We keep getting asked for the same thing by people who fit out serving counters and show kitchens: a six-axis robot arm with a ladle that scoops half a litre of water from a basin and pours it neatly. In the quiet months they want to take the ladle off and use the arm for light handling. So it has to carry 7 kg at the tool face, tool included, with 710 mm reach from the base axis to the wrist centre. It should swing a quarter turn about its base in 0.6 s, stretched out and fully loaded, turn at least 300° there, and repeat within ±0.05 mm. If the power goes, it stays where it is.

It goes on our existing stand: four M12 bolts on a 190 mm square, foot no wider than 260 mm, and nothing more than 220 mm behind the axis before the cable is plugged in. Two people lift it on, so keep it under 45 kg with the ladle. The tool face has to take our customers' tools: four M6 on a 63 mm circle, a 40 mm recess and a 6 mm pin, as in ISO 9409-1. They want ten signal lines and air for two double-acting grippers at the forearm. No cable or hose may hang outside, because guests stand next to it. Our cabinet already drives six 200 V servo axes. It works indoors, and the only water is in the basin and the bowl.

We'll build 600 a year. We're a machine shop with a sand foundry next door. Our vises open 150 mm, and tooling has to stay simple enough to pay for itself at that number. Aim for 6,000 dollars of parts per arm, of which no more than 1,000 for what is made to our own drawings.

---

**What the outstretched arm asks**

The worst holding case is the arm level and straight ahead. I split the reach into 30 mm from the base axis to the shoulder axis, 340 to the elbow, and a forearm of 338 whose line lies 35 above the elbow axis. That gives 30 + 340 + √(338² + 35²) = 710 mm. The tool face is 80 further on, so the payload alone loads the shoulder with 7 × 9.81 × 0.76 = 52 Nm. The arm's own weight adds about 76 on my mass estimate, which makes 128 Nm.

The quarter turn in 0.6 s needs 17.5 rad/s² and a top speed of 300°/s. The payload's inertia is 7 × 0.79² = 4.4 kg m², and arm and rotors roughly double it. With 9 kg m² the base needs about 158 Nm.

Repeatability picks the gearing. Three arc minutes of play in a planetary gearhead would be 0.7 mm at 790 mm, so all six joints get strain wave reducers. Each has a crossed roller bearing that also carries the link. Each motor is a 200 V servo with a spring-applied brake and an absolute encoder.

| Joint | Motor | Total ratio | Rated / peak Nm | °/s |
|---|---|---|---|---|
| J1 | 750 W | 80 | 118 / 250 | 450 |
| J2 | 750 W | 80 | 137 / 330 | 340 |
| J3 | 400 W | 71.4 | 68 / 150 | 500 |
| J4 | 150 W | 60 | 21 / 42 | 550 |
| J5 | 150 W | 60 | 21 / 39 | 550 |
| J6 | 150 W | 42.9 | 15 / 34 | 820 |

The J2 motor gives 2.39 × 80 = 191 Nm, so the 137 Nm rating leaves it a quarter in hand. Three motor types for six joints also help the price.

**Getting the wires through**

With nothing allowed outside, every joint up to the wrist needs a hollow middle or a second side. J1 and J4 have hollow reducers with the motor beside them and a belt between. A nylon tube in each keeps the harness off the fast shaft.

At J2 I first consider a one-sided shoulder. It is lighter, but motor and reducer fill the axis and leave no way for the cables. So the shoulder is a fork. The reducer joins the arm to the near cheek, and the far cheek carries a 55 mm bearing on a stub with a 48 mm bore, through which the harness passes. Arm and drive together measure 172 mm along the axis, and the cheeks stand 154 apart. The far cheek is therefore a separate piece, doweled and bolted on after the arm.

The J2 motor lies in the arm's barrel. Between adapter and far bearing there is 113 mm, so I take a flat 750 W type, 94 square and 86 long.

The elbow repeats the fork, with the same stub. Its 1.6 kg motor could sit at the elbow. I put it across the upper arm, 187 mm nearer the shoulder, with a belt up to the joint. That takes 3 Nm off J2, which has little to spare.

**A wrist without wires**

A J6 motor in the wrist would be the simple way, but with its shaft it is 100 mm long, and its wires would have to cross J5. Instead both wrist motors lie across the forearm, one belt on each side. The J6 drive enters along the J5 axis and turns the corner through spiral mitre gears. They come before the J6 reducer, so their backlash is divided by fifty. At 6,830 rpm on a 34 mm pitch circle they run at 12 m/s, hence ground spiral teeth in a sealed room with grease ports. The price is that J6 also turns when J5 moves, and the controller has to correct for it.

**Links the foundry can pour**

Base, shoulder, cheek, upper arm, elbow and forearm are sand castings in A356, with basic walls of 4.5 to 5.5 mm. A billet for the upper arm alone would weigh about 40 kg, as much as the whole robot, and most of it would become chips. The 1,000 dollar aim rules that out. Sand also allows cores, so drives and wires lie inside the links. The elbow's flared side is too wide for our 150 mm vises, so it is cast with a 130 mm ring that the jaws can take. The ring is milled away once the far side is cut. Base and shoulder exceed the vises too, and their clamping is still to be worked out.

The openings for belts and wiring get six ABS covers on M3 screws, and a seventh moulding plugs the nose. Every screw well in the covers opens along the pull. The forearm's covers are closed over the wrist pulleys, where sight slots would let splashes in to the motors. Motor plates are laser-cut steel with slots for belt tension. Pulleys, stubs and caps are turned from 6061, and the wrist body is milled from it.

**Stops**

A steel dog under the shoulder meets a padded block on the base at ±171°. J1's peak gives 250 / 0.114 = 2.2 kN there. At J2 a steel sector runs in a track in the near cheek. Peak and weight together are 458 Nm, or 7.9 kN at 58 mm. At J3 a dog-point screw runs in a track in the elbow, with 202 / 0.056 = 3.6 kN. These are the pushes of drives and weight only. Run into at 450°/s, J1's stop meets 9 × 7.85² / 2 = 277 J. At the 15 kN it bears, its 4 mm pads take 60 J at most. So J1 needs a longer buffer, and all three stops have to be worked out for impact before release.

**The ladle**

A stainless disc fits the tool face and carries a holder for a bent 10 mm rod, with the bowl welded to its end. The bowl holds 0.57 litre to the brim, so half a litre stands 7 mm below the rim. Bowl and water weigh about 10 N and hang 220 mm ahead of the holder: 2,200 / 98 = 22 MPa in the rod. Pins and a flat keep the bowl level. It is spun from 1.5 mm sheet, since a drawing die won't pay back at 600 a year.

**Putting it together**

The J1 drive is built on its deck and lowered into the base. Shoulder, upper arm with its drive, far cheek and elbow follow. Then the arm's harness is pulled in. J4, forearm and wrist come next, then the forearm's own harness, which plugs into the first under the elbow lid. So the forearm comes off without unsoldering. Pins through neighbouring links set each zero, and the covers go on near the end. Like the caps, the rear panels and the plate of the forearm's signal socket, they are bedded in silicone sealant, round their screws too, because bare seams would let water in.

**Check against the brief**

- 7 kg at 710 mm: the reach is met, the load not yet shown. J2 needs 128 of 137 Nm, and 7% in hand is too little on estimated masses: they must be worked out from the model, and the links lightened if J2 falls short. J3 needs about 52 of 68, J5 about 8 of 21. J2's reserve is gone once a 7 kg load sits 130 mm ahead of the tool face.
- Quarter turn in 0.6 s: met by calculation for single swings, 158 of 250 Nm. That is above the 118 Nm rating, so each full-load swing needs about 0.5 s of rest after it. Settling is to be tested, as I expect the first vibration near 14 Hz.
- Base turn: met, 340°. With the upper arm leaning far forward and the base beyond ±130°, the arm can reach its own rear box, so the controller must bar that zone.
- ±0.05 mm: to be tested.
- Holding without power: to be tested. Every motor has a brake, and J2's must hold 128 / 80 = 1.6 Nm. All joints but J2 also rely on a belt.
- Mass: met, estimated at 38 kg with the ladle.
- Stand: met. The bolt square is 190, the foot 231 wide, and the main socket ends 192 behind the axis.
- Tool face: met, with holes, recess, pin and the standard's 80 mm rim. A 92 mm rim would shelter the gap behind it better, but tools that centre on the outside wouldn't fit.
- Forearm services: met, with twelve lines and three valves. The air ports are plugged while the ladle is on.
- Nothing outside: met with the ladle. Missed with a gripper, whose own leads run outside from the forearm to the tool. Led through the forearm's nose and the wrist's 15 mm bore, they would still cross the open fork and stand out of it as J5 bends. So the wrist must get a closed way for them before any gripper is fitted. Whether four hoses and the signal lines fit there and outlast J5's bending has to be tested, and J6 may have to give up some of its ±360°.
- Half a litre: met at rest. Scooping isn't shown: the bowl must leave the water nearly level, so the basin's edge has to be checked against rod and wrist. How fast it can be carried with 7 mm to the rim, and how neatly it pours, is to be tested.
- Cabinet: six axes at 200 V fit it. Whether its drivers give J1 and J2 their 12.3 A peak and read the RS-485 encoders has to be checked.
- Cost: not costed, so quotes for bought and own parts, tooling included, must come before release. Castings, shared motor types, laser-cut plates and simple moulds serve it.

Weak spots remain. The fastest combined moves would ask J2 for about 370 Nm against its 330 peak, so the controller must ease them. The arm has no touch or force sensing, so a guard has to keep guests out of its reach. J4 to J6 have no hard stops, so the controller must keep them within their ranges. The harnesses twist by 320 to 500° per metre and are wear parts, whose life is still to be tested. The covers have no gaskets, only the sealant, which must be renewed whenever one comes off. Behind them lie 200 V motors, so no arm may be released before the sealed covers have passed a splash test. The J1 and J2 reducer cases are 126 mm across where a catalogue unit of that size has 142, and their supplier has to confirm them. The model still has the wrist without a closed way for gripper leads, J1's short buffer and the unconfirmed 126 mm reducer cases.

design.py (build123d, millimetres) builds the pieces and their assembly, and ends with product, the parts list, where each made piece names the folder of its shop programs. Its other words: bodies: what moves as one, the first standing still; joins: how the copies of a body hold; joints: a tree, each at 0 in the pose drawn; couples: gears, screws, belts and cables; order: each copy with the way it comes from, and how far; show: about six seconds of the product at work; stands: false if it is held, hung or bolted down; mounted: what a wall, door or bench holds; carries: the load of its use; yearly: how many are made in a year; spec: the ratings, loads, sizes and flows of such a product; drives: what moves each axis; tools: tool points with their payload; harnesses: wires and cables with their ends, holds and runs, cut to length; tolerances: datums, sizes and fits that matter, by piece. Part 1 of 4:

FILE: design.py
"""Six-axis articulated arm, 7 kg at 710 mm, with a pouring ladle on its flange."""

import math
from collections import defaultdict, namedtuple
from functools import cache

from build123d import *


# ---------------------------------------------------------------- axes
J2_HEIGHT, J2_AHEAD, UPPER_ARM, ELBOW_OFFSET, FOREARM, TO_FLANGE = 375, 30, 340, 35, 338, 80
POSE = {"J1": 0, "J2": -10, "J3": 43, "J4": 0, "J5": -33, "J6": 0}
RANGE = {"J1": (-170, 170), "J2": (-105, 133), "J3": (-205, 65), "J4": (-190, 190), "J5": (-120, 120), "J6": (-360, 360)}

# Each link is drawn in its own frame: x across the arm, -y ahead. Elbow and forearm share one, on the J4 line above J3.
FLOOR = Location()
ARM = Pos(0, -J2_AHEAD, J2_HEIGHT) * Rot(POSE["J2"], 0, 0)
ELBOW = ARM * Pos(0, 0, UPPER_ARM) * Rot(POSE["J3"], 0, 0) * Pos(0, 0, ELBOW_OFFSET)
WRIST = ELBOW * Pos(0, -FOREARM, 0) * Rot(POSE["J5"], 0, 0)
MIDDLE = (0, 0)
J2_AT, J3_AT, J3_IN_ELBOW, J5_AT = (-J2_AHEAD, J2_HEIGHT), (0, UPPER_ARM), (0, -ELBOW_OFFSET), (-FOREARM, 0)

# ---------------------------------------------------------------- shop standards
PITCH = {3: 0.5, 4: 0.7, 5: 0.8, 6: 1.0, 8: 1.25, 12: 1.0}
TAP_DRILL = {3: 2.5, 4: 3.3, 5: 4.2, 6: 5.0, 8: 6.8, 12: 11.0}
CLEAR = {3: 3.4, 4: 4.5, 5: 5.5, 6: 6.6, 12: 13.5}
COUNTERBORE = {3: 6.5, 4: 8, 5: 10, 6: 11}
HEAD = {3: 5.5, 4: 7, 5: 8.5, 6: 10}
KEY = {3: 2.5, 4: 3, 5: 4, 6: 5}
STOCK, SAND_DRAFT, MOULD_DRAFT, LEAD_IN, SLIP, PRESS = 2, 1.2, 1.5, 0.5, 0.04, 0.03
WALL, COVER_WALL, SEAM, SEAM_DRAFT = 4.5, 2.5, 0.5, 0.5
SEAT_WALL = 5  # the cast ring under a sunk cap or flange reaches this far beyond its rim
DRILL_POINT, ZERO_PIN = 140, 4  # a pin through two links finds the zero of their axis
# Square parallel keys DIN 6885 B, by shaft: width, depth in the shaft, depth in the hub, length.
ShaftKey = namedtuple("ShaftKey", "wide sunk hub long")
SHAFT_KEY = {8: ShaftKey(3, 1.8, 1.4, 8), 14: ShaftKey(5, 3, 2.3, 10), 15: ShaftKey(5, 3, 2.3, 10), 19: ShaftKey(6, 3.5, 2.8, 14), 21: ShaftKey(2, 1.2, 1, 8)}  # 8 has the wider key of servo shafts; 21 is a tube

# ---------------------------------------------------------------- outer shapes
# A row is one crowned section: place along the link, half width, crown of the sides,
# first face and its crown, opposite face and its crown, rounding of the corners.
SHOULDER_ROWS = (
    (228, 96, 12, -49.5, 58.5, 49.5, 58.5, 8),
    (255, 97, 12, -51, 54, 49, 55, 8),
    (285, 101, 12, -63, 31, 46, 37, 7),
    (315, 105, 12, -79, 14, 43, 18, 6),
    (345, 108, 11, -92, 5, 40, 7, 5),
    (375, 109, 11, -98, 3, 38, 3, 5),
)
ARM_ROWS = (
    (22, 55, 8, -62, 3, 60, 3, 6),
    (68, 61, 8, -39, 3, 57, 4, 6),
    (114, 72.5, 13.5, -32, 3.5, 66.5, 5, 6),
    (160, 84.5, 14.5, -32, 2.5, 76.5, 6, 6),
    (205, 91, 12, -40, 5, 84, 6, 6),
    (250, 98, 9, -50, 3, 83, 3, 5),
    (295, 102, 8, -62, 3, 76, 3, 5),
    (340, 103, 8, -68, 3, 68, 3, 5),
)
ELBOW_ROWS = (
    (-94, 47, 3, -62, 3, 2, 10, 8),
    (-72, 51, 4, -71, 3, 40, 12, 7),
    (-45, 53, 4, -76, 3, 57, 16, 6),
    (-10, 53, 4, -75, 3, 58, 18, 5),
    (28, 53, 4, -66, 3, 58, 17, 5),
    (66, 53, 4, -55, 3, 58, 16, 5),
    (104, 54, 5, -53, 4, 57.5, 13, 5),
    (123, 54.5, 5, -53.5, 4.5, 56, 9.5, 5),
    (143, 55, 5, -54, 5, 53.5, 4, 5),
)
FOREARM_ROWS = (
    (134, 55, 5, -54, 5, 54, 5, 5),
    (185, 55, 5, -54, 5, 54, 5, 5),
    (236, 55, 5, -52, 5, 53, 5, 5),
    (287, 55, 5, -48, 4, 49, 4, 5),
    (338, 55, 5, -43.5, 3, 43.5, 3, 5),
)

# ---------------------------------------------------------------- base
FOOT_D, BASE_TOP, DECK_TOP, DECK_UNDER, DECK_SPIGOT, DECK_PCD = 216, 225, 233, 221, 184, 198
PLINTH, PLINTH_HIGH, ANCHOR_SQUARE = 230, 13, 190
BASE_DOWELS = tuple((x, y) for x in (-104, 104) for y in (-70, 70))
BOX_HALF, BOX_BACK, BOX_TOP = 74, 160, 215
HAND_HOLE, HAND_HOLE_R, BOTTOM_LAP, BOTTOM_SEAT, BOTTOM_T = (164, 114), 25, 13, 4.5, 2  # a straight driver reaches the J1 belt's tension screws through it
BOTTOM_SCREWS = ((-89, 0), (89, 0), *((x, y) for x in (-46, 46) for y in (-64, 64)))
PANEL_W, PANEL_H, PANEL_T, PANEL_Z, LID_Z, PANEL_SCREWS = 136, 92, 4, 58, 156, (124, 80)
SOCKET_AT, SOCKET_CUT, SOCKET_SCREWS = (0, -12), (86, 35), (103, 32)  # heavy-duty housing, size 16B
USER_SOCKET_AT, AIR_INLET_AT, EARTH_WASHER, EARTH_LUG = (-40, 23), (38, 23), 1, 0.8
BOARD_W, BOARD_H, BOARD_T, BOARD_SCREWS, STANDOFF = 96, 68, 1.6, (88, 60), 8
CELLS_AT, CELL_RIVETS = ((-22, 24), (-22, 6), (-22, -12)), ((2.75, 6), (49.2, -6))  # AA holders
BASE_CLIP, BASE_EARTH, BASE_CLIP_Z, DECK_DOWEL = (0, 66), (21, 66), 25, ((DECK_PCD / 2, 0),)
STOP_ANGLE, STOP_MIDDLE, STOP_FOOT, STOP_HIGH, STOP_SCREWS, STOP_SEAT = 171, (0, 127.5), (56, 34, 11), 30, (42, 18), BOX_TOP - STOCK
STOP_PAD = (14, 18, 4)
BLADE_FRONT = 1.5 - STOP_FOOT[1] / 2  # the blade stands back from the shoulder's cast rim

# ---------------------------------------------------------------- shoulder
FOOT_UNDER, FOOT_FLOOR, HUB_D, HUB_FLOOR, SLEEVE_D, SLEEVE_LONG = 234, 239, 88, 238, 90, 8.5
DOME = ((52, 269), (80, 265), (100, 253), (130, 212))
DOME_FLAT = ((42, 280), (130, 233))  # the dome's back clears the arm as it lies on its stop
CHEEK_IN, CHEEK_BLEND, CHEEK_SEAM = 77, 16, -94
CHEEK_RELIEF, RELIEF_WIDE, RELIEF_DEEP = ((63, 288), (49, 330)), 20, 2.5  # so do the cheeks' rear edges
J2_RECESS, J2_OUTPUT, J2_HEADS, J2_CAP_SEAT, FOOT_CAP_SEAT, BOLT_WELL = 89, 99, 106, 113, 266, 82
CHEEK_WALL, FOOT_RING_UNDER = -85, FOOT_CAP_SEAT - 7
CHEEK_BOLTS = tuple((y, z) for y in (-27, 27) for z in (245, 257))
CHEEK_DOWELS, CHEEK_TOOLING = ((-40, 248), (40, 248)), ((-81, 375), (21, 375), (-30, 324), (-30, 426))
CHEEK_CLIP, CHEEK_EARTH = (-24, 298), (-38, 298)
DOG_FACE, DOG_BACK, DOG_TOP, DOG_HALF, DOG_R, J1_ZERO = -119, -109.3, 243, 9, 2.2, ((0, 229),)
DOG_TAIL, DOG_SCREWS = -68, ((0, -92), (0, -77))
J2_ZERO, J3_ZERO, J4_ZERO, J5_ZERO = (50, 135), (54, 200), (51, 90), (32.5, 150)  # radius and angle of the pin holes

# ---------------------------------------------------------------- upper arm
BARREL_D, BARREL_NEAR, BARREL_FAR, BARREL_BLEND = 135, 75, -71, 12
PRONG_IN, PRONG_PAD, SADDLE_BLEND = 61, 60, 24
SADDLE = ((-75, 123), (-39, 152), (-13, 183), (10, 194), (50, 193), (66, 187), (79, 174), (110, 139))
SADDLE_INSET = (2.5, 2.5, 2.5, 0, 0, -1, -4.5, -4.5)  # the core stands back where the floor slopes
ARM_SEAM = ((-47, 78), (-47, 120), (-78, 200))
HATCH_SEAM, HATCH_R, HATCH_LOW, HATCH_HIGH = 77, 200, (-3, 355), (-15, 467)  # both ends are arcs, about these centres
J3_HEADS, J3_CAP_SEAT, J3_WELL, PRONG_WALL, PRONG_PLUG = 66, 105, 70, -69, 65
J3_MOTOR_AT, J3_PLATE_X, J3_BELT_X = (33, 153), 66, 77
J3_PLATE_SCREWS = ((23, 214), (55, 201), (55, 216))
ARM_CLIP, ARM_EARTH, ARM_CLIP_X = (-20, 108), (22, 108), -38
BRIDGE_BOSS_D, BRIDGE_BOSS_HIGH = 9, 9  # clip and earth block stand on a bridge of one wall's thickness, with a boss for each thread

# ---------------------------------------------------------------- elbow
HUB3_D, ELBOW_NEAR, ELBOW_FAR, ELBOW_FRONT, ELBOW_BACK = 120, 58.5, -55, -138, 92.5
HUB3_WALL, HUB3_FLARE, J3_RING, J3_SEAT = 6, (27, 38), 42, 51.5  # beside the near prong the hub flares to the reducer's painted flange
CHUCK_RING_D, CHUCK_RING = 130, 65  # the raw casting is held by this ring while its far side is cut; then it is milled away
LID_SEAM, LID_FRONT, LID_PAD, LID_PAD_AT, LID_PAD_TOP, LID_PAD_HOLES = 38, -116, (27, 9), (0, -65), 74.5, 15
J4_MOTOR_AT, J4_MOTOR_Y, J4_BELT_Y = (0, 44.1), -84, -95
MOUNT, MOUNT_X, MOUNT_HOLES = (18, 12, 14), 34, 4.5  # the two blocks that carry the J4 motor plate
J3_CLIP, J4_CLIP, ELBOW_EARTH, ELBOW_CLIP_Z = (-36, -48), (-12, 50), (16, 60), -6.5
EYE_BOLTS, EYE_BOSS = ((-24, -28), (24, -28)), 20  # M8 threads for lifting eyes

# ---------------------------------------------------------------- stops of J2 and J3
OVERRUN = 1  # degrees from the controller's limit to the stop
# J2: a steel sector under two of the reducer's case screws runs in a track in the near cheek
SECTOR_AT, SECTOR_WIDE, SECTOR_T, J2_TRACK_WIDE, J2_TRACK_FLOOR = 90, 9.5, 12, 12, 101
# J3: the dog point of a screw in the far prong runs in a track in the elbow's side
J3_STOP, J3_STOP_BOSS, J3_TRACK_WIDE, J3_TRACK_FLOOR = (56, 300), 24, 10, ELBOW_FAR + 4.5
DogScrew = namedtuple("DogScrew", "thread pitch long flats head point point_long")
STOP_SCREW = DogScrew(12, 1.75, 25, 16, 9, 8.5, 6)  # DIN 561
J3_STOP_SEAT = J3_TRACK_FLOOR - 0.5 - STOP_SCREW.long

# ---------------------------------------------------------------- forearm
FOREARM_BACK, J4_HEADS, FORK_IN, FORK_SEAM, FORK_BOSS, FORK_BOSS_D, FORK_SEAT, FORK_STEP = -139, -147, 41.5, 46, 33.5, 84, 39, 35.5
J5_RING_D, J5_WEB = 86, (65, 48)  # the ring that the J5 reducer is screwed to, and its web to the nose
J5_SEAT, J5_LAND, TIP_SCREW = 41, 10, (-FOREARM - 40, 0)  # the reducer's painted flange is the near prong's tip, with a seam behind it
NOSE = ((-226, 67), (-243, 55), (-260, 37), (-274, 17), (-282, 0))
NOSE_BLEND, NOSE_HOLE, NOSE_PLUG_Y = 24, 52, -259
J5_MOTOR_AT, J6_MOTOR_AT, WRIST_PLATE_X, WRIST_BELT_X, EAR = (-234, -10), (-186.5, -22), 40, 51, 27
CEILING, SOCKET_PAD, TOOL_SOCKET_AT, SOCKET_PLATE = 50, 56, (-31, -198), (28, 30, 2)
SOCKET_PLATE_SCREWS = ((-10, -11), (10, 11))
AIR_PORTS = tuple((x, y) for x in (-8, 4) for y in (-161, -171, -181))
DIMPLE_D, DIMPLE_X = 20, 59.2
EXHAUST_AT, EXHAUST_SEAT = (15, -172), 54.5
MANIFOLD, MANIFOLD_T, VALVE, PORT_RING, RING_SEAT = (-13, 39, -189, -156), 9, (9.8, 15), (5.5, 1.5), 1.15
FOREARM_CLIP, FOREARM_EARTH, FOREARM_CLIP_X = (-206, 28), (-206, 38), -14

# ---------------------------------------------------------------- wrist and tool
WRIST_D, WRIST_HALF, WRIST_NECK, WRIST_NOSE, WRIST_SEAT, GEAR_ROOM, GEAR_WALL = 80, 32, -45, -52, 24, 38, 14.5
WRIST_WAIST, WRIST_ROUND, WRIST_BLEND, WRIST_RIM, WRIST_DRUM, WRIST_DRUM_D = 66, -35, 10, 26, 16.5, 76
J5_OUTPUT, J6_OUTPUT, FLANGE_D, FLANGE_RIM, FLANGE_NOTCH = 19.5, -67, 80, 6.5, 3
FLANGE_BOSS, WRIST_BORE, J6_ZERO, J6_PIN, GREASE_PORTS = 76, 15, -70, 3, ((0, -16), (0, 16))
TOOL_PCD, TOOL_PILOT, TOOL_PIN = 63, 40, 6  # holes and recess of ISO 9409-1-63-4-M6
TRUNNION_D, TRUNNION_PCD, TRUNNION_LONG = 56, 47, 20
HOUSING_D, HOUSING_FLANGE, HOUSING_T, HOUSING_BOLTS = 58, 72, 5, (65, 6, 3)  # of the trunnion's bearing
MITRE_TEETH, MITRE_MODULE, MITRE_FACE, MITRE_SPIRAL, MITRE_SCREW, MITRE_KEY, MITRE_SHIM = 34, 1, 4.5, 35, 21, 19.5, 0.3
DISC_D, DISC_T, HOLDER_D, HOLDER_LONG, HOLDER_FLOOR, HOLDER_SCREW = 98, 9.5, 19, 24, 8, 14
ROD_D, ROD_BEND, ROD_DOWN, ROD_DIP, ROD_DROP = 10, 18, 168, 46, 4
ROD_FLAT, HOLDER_PIN, HOLDER_PIN_AT = (1, 12), 3, ((0, 6.3),)  # they keep the bowl level
BOWL_AHEAD, BOWL_UNDER, BOWL_T = 332, 61, 1.5
BOWL_BELLY, BOWL_NECK, BOWL_HIGH, BOWL_FOOT_R, BOWL_BAND = 59, 56.5, 63, 30, 13

PLATE_T, J1_PLATE_T = 5, 6  # motor plates
J1_MOTOR_AT, J1_MOTOR_Z, J1_BELT_Z = (0, 73.6), 144, 161.5
POSTS, POST_D = ((-58, 50), (58, 50), (-74, 14), (74, 14)), 14
STUB_D, STUB_FLANGE, STUB_T, STUB_PCD, STUB_BORE, STUB_REACH = 58, 80, 4, 69, 48, 14
STUB_SCREWS, FLOAT = 8, 0.4  # a support bearing centres its stub before the screws are tightened, and has end play

CAP_TURN = 11
Cap = namedtuple("Cap", "d rim high pcd port")
FOOT_CAP, J2_CAP, J3_CAP = Cap(102, 4, 5, 92, None), Cap(100, 3.5, 8, 91, (-17, -24)), Cap(92, 3.5, 7, 82, (-3, -16))

# ---------------------------------------------------------------- bought units
Bearing = namedtuple("Bearing", "bore d wide")
B6811, B6805, B6902, B688 = Bearing(55, 72, 9), Bearing(25, 37, 7), Bearing(15, 28, 7), Bearing(8, 16, 5)  # all sealed

# Reducers, motors, mitre gears, large seals and the manifold are built to the robot maker's order: their faces are not a catalogue's
# Strain wave units, greased for life; the size is the cup's diameter in tenths of an inch.
# J3 to J6 have the envelopes of catalogue units with a crossed roller bearing: 142 across in size 32, 90 in size 20, 80 in size 17.
# Depths count back from the output face; bolts are (circle, count, thread), then their step in degrees if they lie on an arc.
# The collar (diameter, depth) carries a pulley or gear, and the hub (diameter, length) that shaft's bearing; sunk is the depth of the case's counterbores.
# Ring gear, flexspline and wave generator have these shares of the mass.
Reducer = namedtuple("Reducer", "size ratio body flange front back long case_bolts output output_bolts spigot shaft bore nose tail collar grams shares sunk hub", defaults=((0.52, 0.3, 0.18), 0, (0, 0)))
SPIGOT_HIGH = 2
REDUCER = {
    "J1": Reducer(32, 50, 106, 126, 4, 16, 48, (116, 8, 5), 86, (70, 8, 6), 50, 42, 32, 0, 22, (64, 56), 3100),
    "J2": Reducer(32, 80, 106, 126, 16, 24, 42, (116, 8, 5), 86, (70, 8, 6), 50, 32, 0, 0, 0, None, 2500),
    "J3": Reducer(32, 50, 112, 142, 2, PRONG_PAD - J3_SEAT, 43, (125, 8, 4), 68, (56, 8, 5), 44, 28, 0, 23, 0, None, 3200, (0.66, 0.17, 0.17), sunk=2.5),
    "J4": Reducer(17, 50, 64, 80, 5, 11, 34, (72, 6, 3), 52, (42, 6, 4), 32, 24, 21, 0, 13.5, (38, 39.5), 720),
    "J5": Reducer(20, 50, 70, 90, J5_SEAT - J5_OUTPUT, FORK_SEAM - J5_OUTPUT, 27, (77, 12, 3), 46, (27, 6, 4, 48), 16, 8, 0, 0, 9, (11, 28), 800, (0.65, 0.21, 0.14), sunk=2),
    "J6": Reducer(17, 50, 60, 80, 7, WRIST_NOSE - J6_OUTPUT, 34, (70, 6, 3), 45, (32, 6, 3), 24, 21, 17, 0, 18.5, (25, -J6_OUTPUT - WRIST_SEAT - MITRE_SHIM), 700, (0.61, 0.24, 0.15), hub=(36, 4.5)),
}
J6_SEAL_D, J6_SEAL_SEAT = 55, 5  # the outer lip seal sits in the J6 case, and runs on the ground output ring

# AC servo motors: frame square, across its cut corners, then the lengths of flange, stator, brake and encoder.
# The 750 W one is a flat type, with a short stack in a wide frame.
Motor = namedtuple("Motor", "watts side corner flange stator brake encoder cap pilot pcd screw shaft collar shaft_long grams")
M750 = Motor(750, 94, 104, 8, 42, 18, 18, 62, 70, 92, 5, 19, 10, 25, 2800)
M400 = Motor(400, 60, 80, 7, 59, 28, 18, 50, 50, 70, 4, 14, 5, 16, 1600)
M150 = Motor(150, 40, 54, 5, 46, 20, 14, 34, 30, 46, 4, 8, 6.5, 15, 720)
MOTOR = {"J1": M750, "J2": M750, "J3": M400, "J4": M150, "J5": M150, "J6": M150}
PILOT_HIGH, COLLAR_OVER, ADAPTER_T, SOCKET_APART = 2.5, 1.5, 6, 6.5

# HTD belts: pitch, width, pitch line over the tips, the groove's depth, bottom radius and crest radius, thickness of the back.
Belt = namedtuple("Belt", "pitch wide line deep root crest back")
HTD5_12, HTD5_9, HTD3_6 = Belt(5, 12, 0.57, 2.2, 1.65, 0.5, 1.7), Belt(5, 9, 0.57, 2.2, 1.65, 0.5, 1.7), Belt(3, 6, 0.38, 1.3, 0.95, 0.3, 1.2)
# A pulley has a key and two set screws (thread, length). On a hollow shaft four screws on a circle hold it to the collar.
Pulley = namedtuple("Pulley", "belt teeth bore screw pcd sunk", defaults=(0, 0))
PULLEYS = {  # on the motor, on the driven shaft
    "J1": (Pulley(HTD5_12, 30, 19, (5, 8)), Pulley(HTD5_12, 48, 42, (4, 16), 54, 4.5)),
    "J3": (Pulley(HTD5_9, 20, 14, (4, 4)), Pulley(HTD5_9, 28, 15, (4, 8))),
    "J4": (Pulley(HTD3_6, 35, 8, (3, 8)), Pulley(HTD3_6, 42, 24, (3, 12), 30.4)),
    "J5": (Pulley(HTD3_6, 25, 8, (3, 4)), Pulley(HTD3_6, 30, 8, (3, 4))),
    "J6": (Pulley(HTD3_6, 28, 8, (3, 4)), Pulley(HTD3_6, 24, 8, (3, 4))),
}
RIM_T, RIM_OVER, GROOVE_FLANK = 1, 2, 7
CLIP_T, CLIP_WIDE = 1.5, 10


# ================================================================ places and features
# A side is the way a face looks. Its level is the coordinate along that axis, and a spot is the other two in the order x, y, z.
def point(side, level, spot=MIDDLE):
    values = list(spot)
    values.insert("XYZ".index(side[1]), level)
    return Vector(*values)


def sign(side):
    return 1 if side[0] == "+" else -1


def way(side):
    return point(side, sign(side))


def on(side, level, spot=MIDDLE, turn=0):
    """The place whose z looks toward that side."""
    return Plane(point(side, level, spot), point(side, 0, (1, 0)), way(side)).location * Rot(0, 0, turn)


def polar(radius, angle, at=MIDDLE):
    return at[0] + radius * math.cos(math.radians(angle)), at[1] + radius * math.sin(math.radians(angle))


def ring(pcd, count, at=MIDDLE):
    """A bolt circle. Four or eight holes straddle the axes, six start on one."""
    start = 0 if count == 6 else 180 / count
    return tuple(polar(pcd / 2, start + k * 360 / count, at) for k in range(count))


def corners(wide, high, at=MIDDLE):
    return tuple((at[0] + a * wide / 2, at[1] + b * high / 2) for a, b in ((-1, -1), (1, -1), (1, 1), (-1, 1)))


def span(a0, a1, b0, b1):
    return (a0, b0), (a1, b0), (a1, b1), (a0, b1)


def shifted(spots, by, times=1):
    return tuple((a + times * by[0], b + times * by[1]) for a, b in spots)


def slope(degrees):
    return math.tan(math.radians(degrees))


def rod(side, d, start, end, at=MIDDLE, draft=0):
    """A round boss of diameter d at its end, thicker toward its start by the draft."""
    plane, long = Plane(on(("+" if end > start else "-") + side[1], start, at)), abs(end - start)
    return Solid.make_cone(d / 2 + long * slope(draft), d / 2, long, plane) if draft else Solid.make_cylinder(d / 2, long, plane)


def contour(side, level, outline, r=0, grow=0):
    wire = Wire.make_polygon([point(side, level, spot) for spot in outline])
    if grow:
        wire = wire.offset_2d(grow, kind=Kind.INTERSECTION)
    face = Face(wire)
    return face.fillet_2d(r + grow, face.vertices()).outer_wire() if r else wire


def between_arcs(a, b):
    """The outline between two arcs, each through three points."""
    return Wire([Edge.make_three_point_arc(*a), Edge.make_line(a[2], b[2]), Edge.make_three_point_arc(*b[::-1]), Edge.make_line(b[0], a[0])])


def prism(side, outline, start, end, r=0):
    return Solid.extrude(Face(contour(side, start, outline, r)), point(side, end - start))


def drafted(side, outline, levels, widest, draft, r=0):
    """A prism through these levels, with draft from the level where it is widest. The outline is its smallest."""
    reach = max(abs(level - widest) for level in levels)
    return Solid.make_loft([contour(side, level, outline, r, 0.01 + (reach - abs(level - widest)) * slope(draft)) for level in levels], ruled=True)


def barrel(d, far, near, at=MIDDLE, draft=SAND_DRAFT):
    """A hub about x, with draft both ways from the parting."""
    crown = d / 2 + near * slope(draft)
    return spun([(0, far), (d / 2, far), (crown, 0), (d / 2, near), (0, near)]).moved(on("+X", 0, at, -90))


def broken(profile):
    """A lathe profile of (radius, z) with each third value, a chamfer, worked in."""
    out = []
    for before, here, after in zip(profile[-1:] + profile[:-1], profile, profile[1:] + profile[:1]):
        for other in (before, after) if len(here) > 2 else (None,):
            part = here[2] / math.dist(here[:2], other[:2]) if other else 0
            out.append(tuple(a + (b - a) * part for a, b in zip(here[:2], other or here)))
    return out


def half_section(profile):
    return Face(Wire.make_polygon([(r, 0, z) for r, z in broken(profile)]))


def spun(profile):
    return Solid.revolve(half_section(profile), 360, Axis.Z)


# Machined features. Each is cut from "top", which lies in free air, down to "floor".
# Bore: "core" is the hole already there, "keep" a boss left standing, "mouth" the level of a fitting bore's lead-in.
Bore = namedtuple("Bore", "side d top floor at core mouth keep", defaults=(MIDDLE, 0, None, 0))
Pocket = namedtuple("Pocket", "side outline top floor r")
Facing = namedtuple("Facing", "side outline top floor")
BackFace = namedtuple("BackFace", "side d face to at through")
Holes = namedtuple("Holes", "side kind d top deep spots pitch", defaults=(0,))  # kind: drill, tap, ream, flat or sink; a pitch only where it isn't the usual one
Keyway = namedtuple("Keyway", "side wide ends top floor")
Band = namedtuple("Band", "side at radii angles top floor")  # a sector of a ring, with both ends in free air
Track = namedtuple("Track", "side at radius wide angles top floor")  # a curved slot; the angles are those of its round ends' centres


def hole_profile(f):
    kind, d, deep, tip = f.kind, f.d, f.deep, 1 / slope(DRILL_POINT / 2)
    if kind == "flat":
        return [(0, 0), (d / 2, 0), (d / 2, -deep), (0, -deep)]
    if kind == "sink":
        return [(0, 0), (d / 2, 0), (0, -d / 2)]
    if kind == "drill":
        return [(0, 0), (d / 2, 0), (d / 2, -deep), (0, -deep - tip * d / 2)]
    core, drilled = pilot_hole(f)
    return [(0, 0), (d / 2, 0), (d / 2, -deep), (core / 2, -deep), (core / 2, -drilled), (0, -drilled - tip * core / 2)]


def pitch_of(f):
    return f.pitch or PITCH[f.d]


def pilot_hole(f):
    """The drill that goes before a tap or reamer, and its depth."""
    if f.kind != "tap":
        return f.d - 0.2, f.deep + 1
    return round(f.d - f.pitch, 1) if f.pitch else TAP_DRILL[f.d], f.deep + 2 * pitch_of(f)


def track_outline(f):
    plane = Plane(on(f.side, f.top))
    middle = [plane.to_local_coords(point(f.side, f.top, polar(f.radius, angle, f.at))) for angle in (f.angles[0], sum(f.angles) / 2, f.angles[1])]
    with BuildSketch(plane) as outline:
        SlotArc(Edge.make_three_point_arc(*middle), f.wide)
    return outline.sketch.face()


def removed_by(f):
    if isinstance(f, Holes):
        tool = spun(hole_profile(f))
        return [tool.moved(on(f.side, f.top, spot)) for spot in f.spots]
    if isinstance(f, BackFace):
        return [rod(f.side, f.d, f.face, f.to, f.at)]
    if isinstance(f, Keyway):
        start, end = (point(f.side, f.top, spot) for spot in f.ends)
        slot = Wire([Edge.make_line((0, 0), ((end - start).length, 0))]).offset_2d(f.wide / 2)
        return [Solid.extrude(Plane(start, end - start, way(f.side)) * Face(slot), point(f.side, f.floor - f.top))]
    if isinstance(f, Band):
        arcs = [[point(f.side, f.top, polar(r, angle, f.at)) for angle in (f.angles[0], sum(f.angles) / 2, f.angles[1])] for r in f.radii]
        return [Solid.extrude(Face(between_arcs(*arcs)), point(f.side, f.floor - f.top))]
    if isinstance(f, Track):
        return [Solid.extrude(track_outline(f), point(f.side, f.floor - f.top))]
    if not isinstance(f, Bore):
        return [prism(f.side, f.outline, f.top, f.floor, getattr(f, "r", 0))]
    r, high = f.d / 2, abs(f.top - f.floor)
    wall = [(r, high)]
    if f.mouth is not None:
        mouth = abs(f.mouth - f.floor)
        wall = [(r, mouth - LEAD_IN), (r + LEAD_IN, mouth)] + [(r + LEAD_IN, high)] * (high > mouth)
    return [spun([(f.keep / 2, 0), (r, 0), *wall, (f.keep / 2, high)]).moved(on(f.side, f.floor, f.at))]


def machine(features):
    """Cuts the features out of the part that is being built, one side at a time."""
    for side in dict.fromkeys(f.side for f in features):
        add([solid for f in features if f.side == side for solid in removed_by(f)], mode=Mode.SUBTRACT)


def bolt_spots(bolts, at=MIDDLE):
    pcd, count, _, *apart = bolts
    return tuple(polar(pcd / 2, (k - (count - 1) / 2) * apart[0], at) for k in range(count)) if apart else ring(pcd, count, at)


def bolt_holes(side, kind, bolts, top, deep, at=MIDDLE):
    thread = bolts[2]
    return Holes(side, kind, thread if kind == "tap" else CLEAR[thread], top, deep, bolt_spots(bolts, at))


def counterbored(side, thread, top, seat, under, spots):
    return [Holes(side, "flat", COUNTERBORE[thread], top, abs(top - seat), spots), Holes(side, "drill", CLEAR[thread], seat, abs(seat - under) + 0.5, spots)]


def key_room(d, start, end):
    """The keyway along z of a shaft and its hub, toward +x."""
    key = SHAFT_KEY[d]
    return prism("+Z", span(d / 2 - key.sunk, d / 2 + key.hub, -key.wide / 2, key.wide / 2), start, end)


def keyway(d, start, end):
    return Keyway("+X", SHAFT_KEY[d].wide, ((0, start), (0, end)), d / 2 + COLLAR_OVER, d / 2 - SHAFT_KEY[d].sunk)


def zero_hole(side, top, deep, place, at=MIDDLE):
    return Holes(side, "ream", ZERO_PIN, top, deep, (polar(*place, at),))


# ================================================================ skins
def crowned(level, half, side, low, low_crown, high, high_crown, corner):
    """Four shallow arcs with rounded corners."""
    middle = (low + high) / 2
    arcs = [
        Edge.make_three_point_arc(*[(x, y, level) for x, y in points])
        for points in (
            ((half, low), (half + side, middle), (half, high)),
            ((half, high), (0, high + high_crown), (-half, high)),
            ((-half, high), (-half - side, middle), (-half, low)),
            ((-half, low), (0, low - low_crown), (half, low)),
        )
    ]
    arcs = [arc.trim(corner / arc.length, 1 - corner / arc.length) for arc in arcs]
    edges, pull = [], 0.6 * corner
    for a, b in zip(arcs, arcs[1:] + arcs[:1]):
        edges += [a, Edge.make_bezier(a @ 1, a @ 1 + (a % 1) * pull, b @ 0 - (b % 0) * pull, b @ 0)]
    return Wire(edges)


@cache
def limb(rows, wall=0, ahead=False, round_end=True):
    """A link lofted through its rows, up or ahead, and closed round its joint axis. With a wall: the room inside it."""
    sections = []
    for k, (level, half, side, low, low_crown, high, high_crown, corner) in enumerate(rows):
        a, b = (rows[max(k - 1, 0)], rows[k + 1]) if k + 1 < len(rows) else (rows[k], rows[k])
        thick = [wall * math.hypot(1, (b[i] - a[i]) / (b[0] - a[0] or 1)) for i in (1, 3, 5)]
        sections.append(crowned(level, half - thick[0], side, low + thick[1], low_crown, high - thick[2], high_crown, max(corner - wall, 3)))
    body = Solid.make_loft(sections)
    if round_end:
        centre = (0, (low + high) / 2, level)
        body = body.fuse(Solid.revolve(Face(sections[-1]).split(Plane(centre, z_dir=(0, 1, 0))), 180, Axis(centre, (1, 0, 0))))
    return body.solid().moved(Rot(90 * ahead, 0, 0))


def shoulder_skin(wall=0):
    return limb(SHOULDER_ROWS, wall)


def arm_skin(wall=0):
    return limb(ARM_ROWS, wall)


def elbow_skin(wall=0):
    return limb(ELBOW_ROWS, wall, ahead=True, round_end=False)


def forearm_skin(wall=0):
    return limb(FOREARM_ROWS, wall, ahead=True)


def fork_gap(floor, beyond, half, blend):
    """The room between two prongs: a curved floor, blended into both."""
    with BuildPart() as gap:
        with BuildSketch(Plane.YZ):
            with BuildLine():
                Spline(*floor)
                Polyline(floor[-1], *beyond, floor[0])
            make_face()
        extrude(amount=half, both=True)
        fillet([e for e in gap.edges() if e.geom_type != GeomType.LINE and abs(e.center().X) > half - 1], blend)
    return gap.part


def dome(wall=0):
    (flat, top), (rim, skirt) = DOME[0], DOME[-1]
    with BuildPart() as body:
        with BuildSketch(Plane.YZ):
            with BuildLine():
                curve = Spline(*[(r - wall * (r > flat) / 2, z - wall) for r, z in DOME], tangents=((1, 0), (0.5, -1)))
                Polyline(curve @ 1, (0, skirt - wall), (0, top - wall), curve @ 0)
            make_face()
        revolve(axis=Axis.Z)
        (front, high), (back, low) = DOME_FLAT
        under = wall * math.hypot(1, (high - low) / (back - front))
        add(prism("+X", ((front, high - under), (back, low - under), (back, high)), -rim, rim), mode=Mode.SUBTRACT)
    return body.part


# ================================================================ moulded covers
# A cover is the skin beyond its seam. Its screws are (spot, level of the seam, way its notch opens or None for a round well).
Cover = namedtuple("Cover", "skin side zone screws")
CHEEK_COVER = Cover(shoulder_skin, "-X", lambda: drafted("-X", span(-150, 150, FOOT_FLOOR + SEAM, 500), (CHEEK_SEAM, -170), -170, SEAM_DRAFT), (
    (polar(63, 45, J2_AT), CHEEK_SEAM, 45), (polar(63, 110, J2_AT), CHEEK_SEAM, 110), ((-79, 322), CHEEK_SEAM, 200), ((41, 322), CHEEK_SEAM, 0),
    ((-45, 262), CHEEK_SEAM, 180), ((44, 262), CHEEK_SEAM, 0)))
ARM_COVER = Cover(arm_skin, "-X", lambda: arm_cover_zone(), (
    ((-32, 86), ARM_SEAM[0][0], 180), ((57, 88), ARM_SEAM[0][0], 0), ((-38, 214), ARM_SEAM[2][0], 180), ((79, 214), ARM_SEAM[2][0], 0),
    ((-57, 294), ARM_SEAM[2][0], 180), ((71, 294), ARM_SEAM[2][0], 0), *((polar(63, a, J3_AT), ARM_SEAM[2][0], a) for a in (50, 130))))
HATCH = Cover(arm_skin, "+X", lambda: hatch_zone(SEAM, HATCH_SEAM, SEAM_DRAFT), tuple((spot, HATCH_SEAM, None) for spot in ((-26, 166), (73, 179), (-44, 261), (69, 277))))
ELBOW_LID = Cover(elbow_skin, "+Z", lambda: drafted("+Z", span(-110, 110, LID_FRONT + SEAM, 140), (LID_SEAM, 130), 130, SEAM_DRAFT), tuple(
    ((s * x, y), LID_SEAM, 90 - 90 * s) for s in (-1, 1) for x, y in ((51, -97), (49, -24), (47, 58))))
NEAR_COVER, FAR_COVER = (
    Cover(forearm_skin, side, lambda side=side: prism(side, span(-440, -80, -110, 110), sign(side) * FORK_SEAM, sign(side) * 110), tuple(
        (spot, sign(side) * FORK_SEAM, angle) for spot, angle in (((-148, 50), 90), ((-148, -50), 270), ((-267, 46), 90), ((-267, -45), 270), (TIP_SCREW, 180), ((-273, 27), None))))
    for side in ("+X", "-X"))
WELL_D, WELL_DEEP, COVER_HOLE = 6.6, 45, 3.9


def far_side(seam, draft):
    """What lies beyond a line of (x, z) up the upper arm's far side."""
    return prism("+Y", (*seam, (seam[-1][0], 470), (-177, 470), (-177, seam[0][1] - 130 * slope(draft))), -130, 150)


def arm_cover_zone():
    """The seam is milled at both ends. Its slope between them stays as cast, so it starts with a step."""
    (low, start), (_, knee), (high, top) = ARM_SEAM
    return far_side(((low, start + SEAM), (low, knee - SEAM), (low - STOCK - SEAM, knee - SEAM / 2), (high, top - 3 * SEAM)), SEAM_DRAFT)


def hatch_zone(inset, floor, draft):
    wires = []
    for rise in (0, 80):
        less = inset - rise * slope(draft)
        wires.append(between_arcs(*[[point("+X", floor + rise, polar(r, angle, at)) for angle in (235, 270, 315)] for r, at in ((HATCH_R - less, HATCH_LOW), (HATCH_R + less, HATCH_HIGH))]))
    return Solid.make_loft(wires, ruled=True)


def well(side, spot, start, angle, d):
    """A screw well with draft, open to one side if it is a notch."""
    wires = []
    for rise in (0, WELL_DEEP):
        r = d / 2 + rise * slope(MOULD_DRAFT)
        flare = r + 3
        outline = [Edge.make_circle(r)] if angle is None else [Edge.make_three_point_arc((0, r), (-r, 0), (0, -r)), *Wire.make_polygon([(0, -r), (24, -flare), (24, flare), (0, r)], close=False).edges()]
        wires.append(Wire(outline).moved(on(side, start + sign(side) * rise, spot, sign(side) * (angle or 0))))
    return Solid.make_loft(wires, ruled=True)


def cover_dimple(cover):
    """A forearm cover has a dimple on the wrist axis, closed against splashes."""
    return spun([(0, 0), (DIMPLE_D / 2 - 2, 0), (DIMPLE_D / 2 + 2, 2), (0, 2)]).moved(on(cover.side, sign(cover.side) * DIMPLE_X, J5_AT))


@cache
def cover_outside(cover):
    with BuildPart() as body:
        add(cover.skin())
        if cover.skin is forearm_skin:
            add(drafted("+X", span(-400, FOREARM_BACK - 0.6, -90, 90), (-70, 0, 70), 0, MOULD_DRAFT), mode=Mode.INTERSECT)
            add(cover_dimple(cover), mode=Mode.SUBTRACT)
        if cover is ELBOW_LID:
            add(drafted("+Z", corners(*LID_PAD, LID_PAD_AT), (LID_PAD_TOP - 4, LID_PAD_TOP), LID_PAD_TOP - 4, 10, r=4))
            add([rod("+Z", 3, LID_PAD_TOP + 1, LID_PAD_TOP - 2, (s * LID_PAD_HOLES / 2, LID_PAD_AT[1]), 3) for s in (-1, 1)], mode=Mode.SUBTRACT)
        add([well(cover.side, spot, level + sign(cover.side) * COVER_WALL, angle, WELL_D) for spot, level, angle in cover.screws], mode=Mode.SUBTRACT)
    return body.part


@cache
def cover_inside(cover):
    with BuildPart() as body:
        add(cover.skin(COVER_WALL))
        if cover.skin is forearm_skin:
            add(drafted("+X", span(-400, FOREARM_BACK - 0.6 - COVER_WALL, -90, 90), (-70, 0, 70), 0, MOULD_DRAFT), mode=Mode.INTERSECT)
        add([well(cover.side, spot, level - sign(cover.side), angle, WELL_D + 3.4) for spot, level, angle in cover.screws], mode=Mode.SUBTRACT)
    return body.part


def cover_pins(cover):
    out = sign(cover.side)
    return [rod(cover.side, COVER_HOLE, level - out * 2, level + out * COVER_WALL, spot) for spot, level, _ in cover.screws]


def moulded(cover):
    with BuildPart() as shell:
        add(cover_outside(cover))
        add(cover.zone(), mode=Mode.INTERSECT)
        add(cover_inside(cover), mode=Mode.SUBTRACT)
        add(cover_pins(cover), mode=Mode.SUBTRACT)
    return shell.part


def cover_bosses(cover, deep=11):
    return [rod(cover.side, 11, level + sign(cover.side) * 40, level - sign(cover.side) * deep, spot) for spot, level, _ in cover.screws]


def cover_threads(cover, but=None):
    rows = defaultdict(list)
    for spot, level, notch in cover.screws:
        if spot != but:
            rows[level, 7 if cover.skin is not forearm_skin else 6 if notch is None else 4.5].append(spot)
    return [Holes(cover.side, "tap", 3, level, deep, tuple(spots)) for (level, deep), spots in rows.items()]


def make_cheek_cover():
    return moulded(CHEEK_COVER)


def make_arm_cover():
    return moulded(ARM_COVER)


def make_belt_hatch():
    return moulded(HATCH)


def make_elbow_lid():
    return moulded(ELBOW_LID)


def make_near_forearm_cover():
    return moulded(NEAR_COVER)


def make_far_forearm_cover():
    return moulded(FAR_COVER)


# ================================================================ castings
# Each has an outer body with machining stock, the sand cores that hollow it, and a list of cuts.
R1, R2, R3, R4, R5, R6 = REDUCER.values()


def casting(outer, cores, cuts):
    with BuildPart() as piece:
        add(outer)
        for core in cores:
            add(core, mode=Mode.SUBTRACT)
        machine(cuts)
    return piece.part


def bearing_seat(face, at):
    """The seat of a support bearing in a hub's far face."""
    return [Bore("-X", B6811.d - 6, face, face + 14, at, core=58), Bore("-X", B6811.d - PRESS / 2, face, face + B6811.wide, at, core=B6811.d - 6, mouth=face)]

def stub_seat(top, face, at):
    return [Bore("-X", STUB_FLANGE + 6, top, face, at, core=50), Bore("-X", STUB_D, face, face + 12, at, core=50, mouth=face), Holes("-X", "tap", 4, face, 11, ring(STUB_PCD, STUB_SCREWS, at))]


def cap_screws(cap, at=MIDDLE):
    return tuple(polar(cap.pcd / 2, CAP_TURN + angle, at) for angle in range(45, 360, 90))


def cap_seat(side, cap, top, seat, at, core):
    return [Bore(side, cap.d + 0.6, top, seat, at, core=core), Holes(side, "tap", 3, seat, 6, cap_screws(cap, at))]


def clip_seat(side, level, spot, pad, deep=8):
    return [Pocket(side, shifted(pad, spot), level + sign(side) * (STOCK + 1), level, 5.5), Holes(side, "tap", 4, level, deep, (spot,))]


# ---------------------------------------------------------------- base
def round_hand_hole(margin):
    return corners(*(size + 2 * margin for size in HAND_HOLE))


@cache
def base_outer():
    with BuildPart() as body:
        add(drafted("+Z", corners(PLINTH, PLINTH), (-STOCK, PLINTH_HIGH), -STOCK, 2 * SAND_DRAFT, r=20))
        add(rod("+Z", FOOT_D, -STOCK, BASE_TOP + STOCK, draft=SAND_DRAFT))
        add(drafted("+Z", span(-BOX_HALF, BOX_HALF, 0, BOX_BACK + 1), (-STOCK, BOX_TOP), -STOCK, SAND_DRAFT, r=6))
    return body.part


@cache
def base_cores():
    inside = FOOT_D / 2 - WALL
    with BuildPart() as core:
        add(spun([(0, 5), (inside + 4, 5, 4), (inside, 202), (DECK_SPIGOT / 2 - 3, 212), (DECK_SPIGOT / 2 - 4.5, 255), (0, 255)]))
        add(drafted("+Z", span(WALL - BOX_HALF, BOX_HALF - WALL, 40, BOX_BACK - 9), (5, BOX_TOP - 10), 5, SAND_DRAFT / 2, r=6))
        add([prism("+Y", corners(PANEL_W - 28, PANEL_H - 26, (0, z)), BOX_BACK - 15, BOX_BACK - 3.5, 8) for z in (PANEL_Z, LID_Z)])
        add(prism("+Z", round_hand_hole(BOTTOM_LAP + 7), 0, 12, HAND_HOLE_R + BOTTOM_LAP + 7), mode=Mode.SUBTRACT)
        add(prism("+Z", shifted(span(-8, 27, -6, 6), BASE_CLIP), 0, BASE_CLIP_Z + STOCK, 4), mode=Mode.SUBTRACT)
        add([rod("+Z", 13, BOX_TOP, STOP_SEAT - 14, spot) for spot in corners(*STOP_SCREWS, STOP_MIDDLE)], mode=Mode.SUBTRACT)
        add(drafted("+Z", round_hand_hole(-0.5), (-25, -STOCK, 14), -STOCK, SAND_DRAFT, r=HAND_HOLE_R))
    return [core.part]


HAND_HOLE_CUTS = [Pocket("-Z", round_hand_hole(BOTTOM_LAP + 0.5), -STOCK, BOTTOM_SEAT, HAND_HOLE_R + BOTTOM_LAP + 0.5), Holes("-Z", "tap", 4, BOTTOM_SEAT, 10, BOTTOM_SCREWS)]
BASE_CUTS = [
    Facing("-Z", span(-120, 120, -120, 170), -STOCK - 1, 0),
    Holes("-Z", "drill", CLEAR[12], 0, PLINTH_HIGH + 1, corners(ANCHOR_SQUARE, ANCHOR_SQUARE)),
    Holes("-Z", "ream", 8, 0, PLINTH_HIGH + 1, BASE_DOWELS),
    Bore("+Z", FOOT_D + 4, BASE_TOP + STOCK + 1, BASE_TOP, core=DECK_SPIGOT - 12),
    Bore("+Z", DECK_SPIGOT, BASE_TOP, 205, core=DECK_SPIGOT - 12, mouth=BASE_TOP),
    Pocket("+Z", span(-34, 34, 109.5, 150), BOX_TOP + 1, STOP_SEAT, 5.5),
    *clip_seat("+Z", BASE_CLIP_Z, BASE_CLIP, span(-12, 30, -10, 9), 9),
    Holes("+Z", "tap", 4, BASE_CLIP_Z, 9, (BASE_EARTH,)),
    Holes("+Z", "ream", 5, BASE_TOP, 6, DECK_DOWEL),
    Holes("+Z", "tap", 5, BASE_TOP, 11, ring(DECK_PCD, 8)),
    Holes("+Z", "tap", 6, STOP_SEAT, 16, corners(*STOP_SCREWS, STOP_MIDDLE)),
    Facing("+Y", span(-85, 85, -5, 220), BOX_BACK + 8, BOX_BACK),
    *[Pocket("+Y", corners(PANEL_W - 24, PANEL_H - 22, (0, z)), BOX_BACK, BOX_BACK - 10, 8.5) for z in (PANEL_Z, LID_Z)],
    Holes("+Y", "tap", 4, BOX_BACK, 11, corners(*PANEL_SCREWS, (0, PANEL_Z)) + corners(*PANEL_SCREWS, (0, LID_Z))),
]


def make_base():
    return casting(base_outer(), base_cores(), HAND_HOLE_CUTS + BASE_CUTS)


# ---------------------------------------------------------------- shoulder
@cache
def shoulder_outer():
    with BuildPart() as body:
        add(shoulder_skin())
        add(drafted("+X", span(-130, 130, FOOT_UNDER - 1.5, 460), (-CHEEK_IN - STOCK, 0, 125), 0, SAND_DRAFT), mode=Mode.INTERSECT)
        add(rod("+Z", HUB_D + 2 * STOCK, FOOT_UNDER, BASE_TOP - 2 * STOCK) & drafted("+X", span(-60, 60, BASE_TOP - STOCK, 240), (-48, 0, 48), 0, SAND_DRAFT))
    return body.part


@cache
def shoulder_cores():
    with BuildPart() as gap:
        add(prism("+X", span(-122, 122, 236, 458), -CHEEK_IN - STOCK - 1, CHEEK_IN))
        add(dome(), mode=Mode.SUBTRACT)
        fillet([e for e in gap.edges() if e.geom_type != GeomType.LINE and abs(e.center().X) > CHEEK_IN - 0.1], CHEEK_BLEND)
        add(drafted("+X", shifted(CHEEK_RELIEF, (-6, 0)) + shifted(CHEEK_RELIEF[::-1], (6, 0)), (CHEEK_IN - 1, CHEEK_IN + RELIEF_DEEP), CHEEK_IN - 1, 70, r=3))
        add(rod("+X", R2.flange - 4, CHEEK_IN - 5, 86, J2_AT, SAND_DRAFT))
        add(rod("+X", R2.body - 4, CHEEK_IN, J2_OUTPUT - STOCK, J2_AT, SAND_DRAFT))
        add(rod("+X", R2.spigot - 6, CHEEK_IN, 125, J2_AT, SAND_DRAFT))
        add(rod("+X", BOLT_WELL - 6, J2_HEADS + STOCK, 140, J2_AT, SAND_DRAFT))
    with BuildPart() as room:
        add(dome(WALL + 1))
        add(prism("+X", span(-90, 90, 230, 330), CHEEK_IN + WALL + 1, 130))
        add(rod("+X", R2.flange + 12, CHEEK_IN, 130, J2_AT), mode=Mode.SUBTRACT)
        add(shoulder_skin(WALL + 1), mode=Mode.INTERSECT)
        add(prism("+Z", span(-62, 130, -130, 130), FOOT_FLOOR, 320), mode=Mode.INTERSECT)
        add(rod("+Z", FOOT_CAP.d + 2 * SEAT_WALL, 280, FOOT_RING_UNDER), mode=Mode.SUBTRACT)
        add(rod("+Z", BOLT_WELL + 10, 280, FOOT_UNDER), mode=Mode.SUBTRACT)  # this wall shares the arm's moment between floor and dome
        add([prism("+Z", span(-DOG_HALF - 7, DOG_HALF + 7, -130, end), under, 280, 6) for end, under in ((DOG_TAIL + 11, FOOT_UNDER), (0, FOOT_RING_UNDER))], mode=Mode.SUBTRACT)
        add(rod("+Z", BOLT_WELL - 4, HUB_FLOOR + STOCK, 275))
        add(rod("+Z", R1.spigot - 6, 200, 250))
        add([prism("+X", span(-16, 16, 241, 260), -95, -55, 6), prism("+X", span(-15, 15, HUB_FLOOR + STOCK, 258), -58, 56, 5)])
    return [gap.part, room.part]


SECTOR_R, SECTOR_HALF = R2.case_bolts[0] / 2, 180 / R2.case_bolts[1]  # the stop sector spans two case screws
SHOULDER_CUTS = [
    Bore("-Z", HUB_D + 8, BASE_TOP - STOCK - 2, BASE_TOP, core=R1.spigot - 8),
    Bore("-Z", FOOT_D + 4, BASE_TOP - 1, FOOT_UNDER, keep=HUB_D),
    Bore("-Z", R1.spigot, BASE_TOP, HUB_FLOOR + 3, core=R1.spigot - 8, mouth=BASE_TOP),
    bolt_holes("-Z", "drill", R1.output_bolts, BASE_TOP, HUB_FLOOR - BASE_TOP + 3),
    Pocket("-Z", span(-DOG_HALF - SLIP / 2, DOG_HALF + SLIP / 2, DOG_FACE, DOG_TAIL + 6), FOOT_UNDER, DOG_TOP, 5.5),
    Holes("-Z", "tap", 6, DOG_TOP, 9, DOG_SCREWS),
    Facing("-X", span(-85, 85, 228, 282), -CHEEK_IN - STOCK - 1, -CHEEK_IN),
    Bore("-X", R2.flange + 2, CHEEK_IN - 1, J2_RECESS, J2_AT, core=R2.body - 6),
    Bore("-X", R2.body + 2, J2_RECESS, J2_OUTPUT, J2_AT, core=R2.spigot - 8),
    Track("-X", J2_AT, SECTOR_R, J2_TRACK_WIDE, tuple(SECTOR_AT + end + s * (SECTOR_HALF + OVERRUN) for s, end in zip((-1, 1), RANGE["J2"])), J2_RECESS, J2_TRACK_FLOOR),
    Bore("-X", R2.spigot, J2_OUTPUT, J2_HEADS + 3, J2_AT, core=R2.spigot - 8, mouth=J2_OUTPUT),
    bolt_holes("-X", "drill", R2.output_bolts, J2_OUTPUT, 10, J2_AT),
    Holes("-X", "tap", 6, -CHEEK_IN, 14, CHEEK_BOLTS),
    Holes("-X", "ream", 5, -CHEEK_IN, 6, CHEEK_DOWELS),
    *cap_seat("+X", J2_CAP, 121, J2_CAP_SEAT, J2_AT, BOLT_WELL - 8),
    Bore("+X", BOLT_WELL, J2_CAP_SEAT, J2_HEADS, J2_AT, core=R2.spigot),
    *cap_seat("+Z", FOOT_CAP, 270, FOOT_CAP_SEAT, MIDDLE, BOLT_WELL - 6),
    Bore("+Z", BOLT_WELL, FOOT_CAP_SEAT, HUB_FLOOR, core=R1.spigot),
]


def make_shoulder():
    return casting(shoulder_outer(), shoulder_cores(), SHOULDER_CUTS)


@cache
def side_cheek_outer():
    with BuildPart() as body:
        add(shoulder_skin())
        add(prism("+Y", ((STOCK - CHEEK_IN, FOOT_UNDER), (STOCK - CHEEK_IN, 460), (CHEEK_SEAM - STOCK, 460), (CHEEK_SEAM - STOCK, FOOT_FLOOR + STOCK),
                         (-115, FOOT_FLOOR + 1), (-115, FOOT_UNDER + 0.9)), -130, 130), mode=Mode.INTERSECT)
    return body.part


@cache
def side_cheek_cores():
    with BuildPart() as core:
        add(shoulder_skin(WALL + 1))
        add(prism("+X", ((-24, FOOT_FLOOR + 3), (24, FOOT_FLOOR + 3), (46, 300), (46, 460), (-110, 460), (-110, 350)), -130, CHEEK_WALL + 2), mode=Mode.INTERSECT)
        add(cover_bosses(CHEEK_COVER, 14), mode=Mode.SUBTRACT)
        add(rod("-X", STUB_FLANGE + 2, -CHEEK_IN, CHEEK_WALL - STOCK, J2_AT), mode=Mode.SUBTRACT)
        add(prism("+X", span(-70, 70, 230, 264), -CHEEK_IN, CHEEK_WALL - 1), mode=Mode.SUBTRACT)
        add(prism("+X", shifted(span(-21, 24, -6, 6), CHEEK_CLIP), -CHEEK_IN, CHEEK_WALL - 4 - STOCK, 4), mode=Mode.SUBTRACT)
        add(rod("+X", STUB_D - 6, -95, -60, J2_AT, SAND_DRAFT))
    return [core.part]


SIDE_CHEEK_CUTS = [
    Facing("+X", span(-105, 85, 230, 450), STOCK + 1 - CHEEK_IN, -CHEEK_IN),
    Pocket("+X", span(-16, 16, 241, 263), -CHEEK_IN, CHEEK_SEAM - 3, 6.5),
    Keyway("+X", RELIEF_WIDE, CHEEK_RELIEF, -CHEEK_IN, -CHEEK_IN - RELIEF_DEEP),
    Holes("+X", "ream", 5, -CHEEK_IN, 5, CHEEK_DOWELS),
    zero_hole("+X", -CHEEK_IN, 8, J2_ZERO, J2_AT),
    Holes("+X", "drill", CLEAR[6], -CHEEK_IN, 10, CHEEK_BOLTS + CHEEK_TOOLING),
    Holes("+X", "tap", 4, -CHEEK_IN, 12, ring(STUB_PCD, STUB_SCREWS, J2_AT)),
    Pocket("-X", span(-118, 90, FOOT_FLOOR, 462), -110, CHEEK_SEAM, 10.5),
    *stub_seat(CHEEK_WALL - STOCK - 1, CHEEK_WALL, J2_AT)[:2],
    *clip_seat("-X", CHEEK_WALL - 4, CHEEK_CLIP, span(-24, 27, -9, 9)),
    Holes("-X", "tap", 4, CHEEK_WALL - 4, 8, (CHEEK_EARTH,)),
    Holes("-X", "flat", COUNTERBORE[6], CHEEK_SEAM, CHEEK_WALL - CHEEK_SEAM, CHEEK_BOLTS),
    *cover_threads(CHEEK_COVER),
]


def make_side_cheek():
    return casting(side_cheek_outer(), side_cheek_cores(), SIDE_CHEEK_CUTS)


# ---------------------------------------------------------------- upper arm
@cache
def upper_arm_outer():
    (low, start), (_, knee), (high, top) = ARM_SEAM
    rise = STOCK * (top - knee) / (low - STOCK - high)
    with BuildPart() as body:
        add(arm_skin())
        add(barrel(BARREL_D - 1, -90, 90, draft=2))
        fillet([e for e in body.edges().filter_by(GeomType.BSPLINE) if all(math.hypot((e @ t).Y, (e @ t).Z) < BARREL_D / 2 + 3.5 for t in (0, 1))], BARREL_BLEND)
        add([rod("+X", BARREL_D + 24, s * 91, face + s * STOCK, draft=SAND_DRAFT) for s, face in ((-1, BARREL_FAR), (1, BARREL_NEAR))], mode=Mode.SUBTRACT)
        add(far_side(((low - STOCK, start + STOCK), (low - STOCK, knee), (high - STOCK, top + rise)), MOULD_DRAFT), mode=Mode.SUBTRACT)
        add(hatch_zone(STOCK, HATCH_SEAM + STOCK, SAND_DRAFT), mode=Mode.SUBTRACT)
    return body.part


@cache
def upper_arm_cores():
    over = ((110, 425), (-85, 425))
    with BuildPart() as gap:
        add(fork_gap(SADDLE, over, PRONG_IN, SADDLE_BLEND))
        add([rod("+X", R3.output + 2, 70, PRONG_PAD - STOCK, J3_AT), rod("-X", 94, -70, STOCK - PRONG_PAD, J3_AT)], mode=Mode.SUBTRACT)
    with BuildPart() as room:
        add(arm_skin(WALL))
        add(prism("+Z", corners(300, 300), 0, 33), mode=Mode.SUBTRACT)
        add(fork_gap([(y + inset, z - WALL) for (y, z), inset in zip(SADDLE, SADDLE_INSET)], over, PRONG_IN + WALL, SADDLE_BLEND + WALL), mode=Mode.SUBTRACT)
        add(rod("+X", BARREL_D - 2 * WALL, BARREL_FAR + 6, 60))
        add([rod("+X", BARREL_D - 2, 90, 60), rod("-X", B6811.d + 12, -90, BARREL_FAR + 12), rod("-X", BARREL_D + 28, -90, BARREL_FAR + WALL)], mode=Mode.SUBTRACT)
        add([rod("+X", J3_WELL - 2, 50, J3_HEADS + STOCK, J3_AT), rod("+X", J3_CAP.d + 2 * SEAT_WALL, 120, J3_CAP_SEAT - 8, J3_AT), rod("-X", STUB_FLANGE + 2, -50, PRONG_WALL - STOCK, J3_AT)], mode=Mode.SUBTRACT)
        add(prism("+X", span(12, 62, 194, 223), PRONG_IN + 1, J3_PLATE_X + STOCK, 4), mode=Mode.SUBTRACT)
        add(prism("+X", shifted(span(-20, 100, -6, 6), ARM_CLIP), ARM_CLIP_X + WALL, ARM_CLIP_X - STOCK, 4), mode=Mode.SUBTRACT)
        add([rod("+X", BRIDGE_BOSS_D, ARM_CLIP_X, ARM_CLIP_X + BRIDGE_BOSS_HIGH, spot, 2 * SAND_DRAFT) for spot in (ARM_CLIP, ARM_EARTH)], mode=Mode.SUBTRACT)
        add(rod("-X", J3_STOP_BOSS, -PRONG_IN, J3_STOP_SEAT - STOCK, polar(*J3_STOP, J3_AT), 2 * SAND_DRAFT), mode=Mode.SUBTRACT)
        add(cover_bosses(ARM_COVER, 11.5) + cover_bosses(HATCH, 13), mode=Mode.SUBTRACT)
        add([rod("+X", R2.body - 8, 50, 105, draft=SAND_DRAFT), rod("-X", 59, -50, -100, draft=SAND_DRAFT)])
        add([rod("+X", R3.spigot - 7, 40, 80, J3_AT, SAND_DRAFT), rod("+X", J3_WELL - 6, 85, 130, J3_AT, SAND_DRAFT), rod("-X", STUB_D - 6, -40, -80, J3_AT, SAND_DRAFT)])
    return [gap.part, room.part]
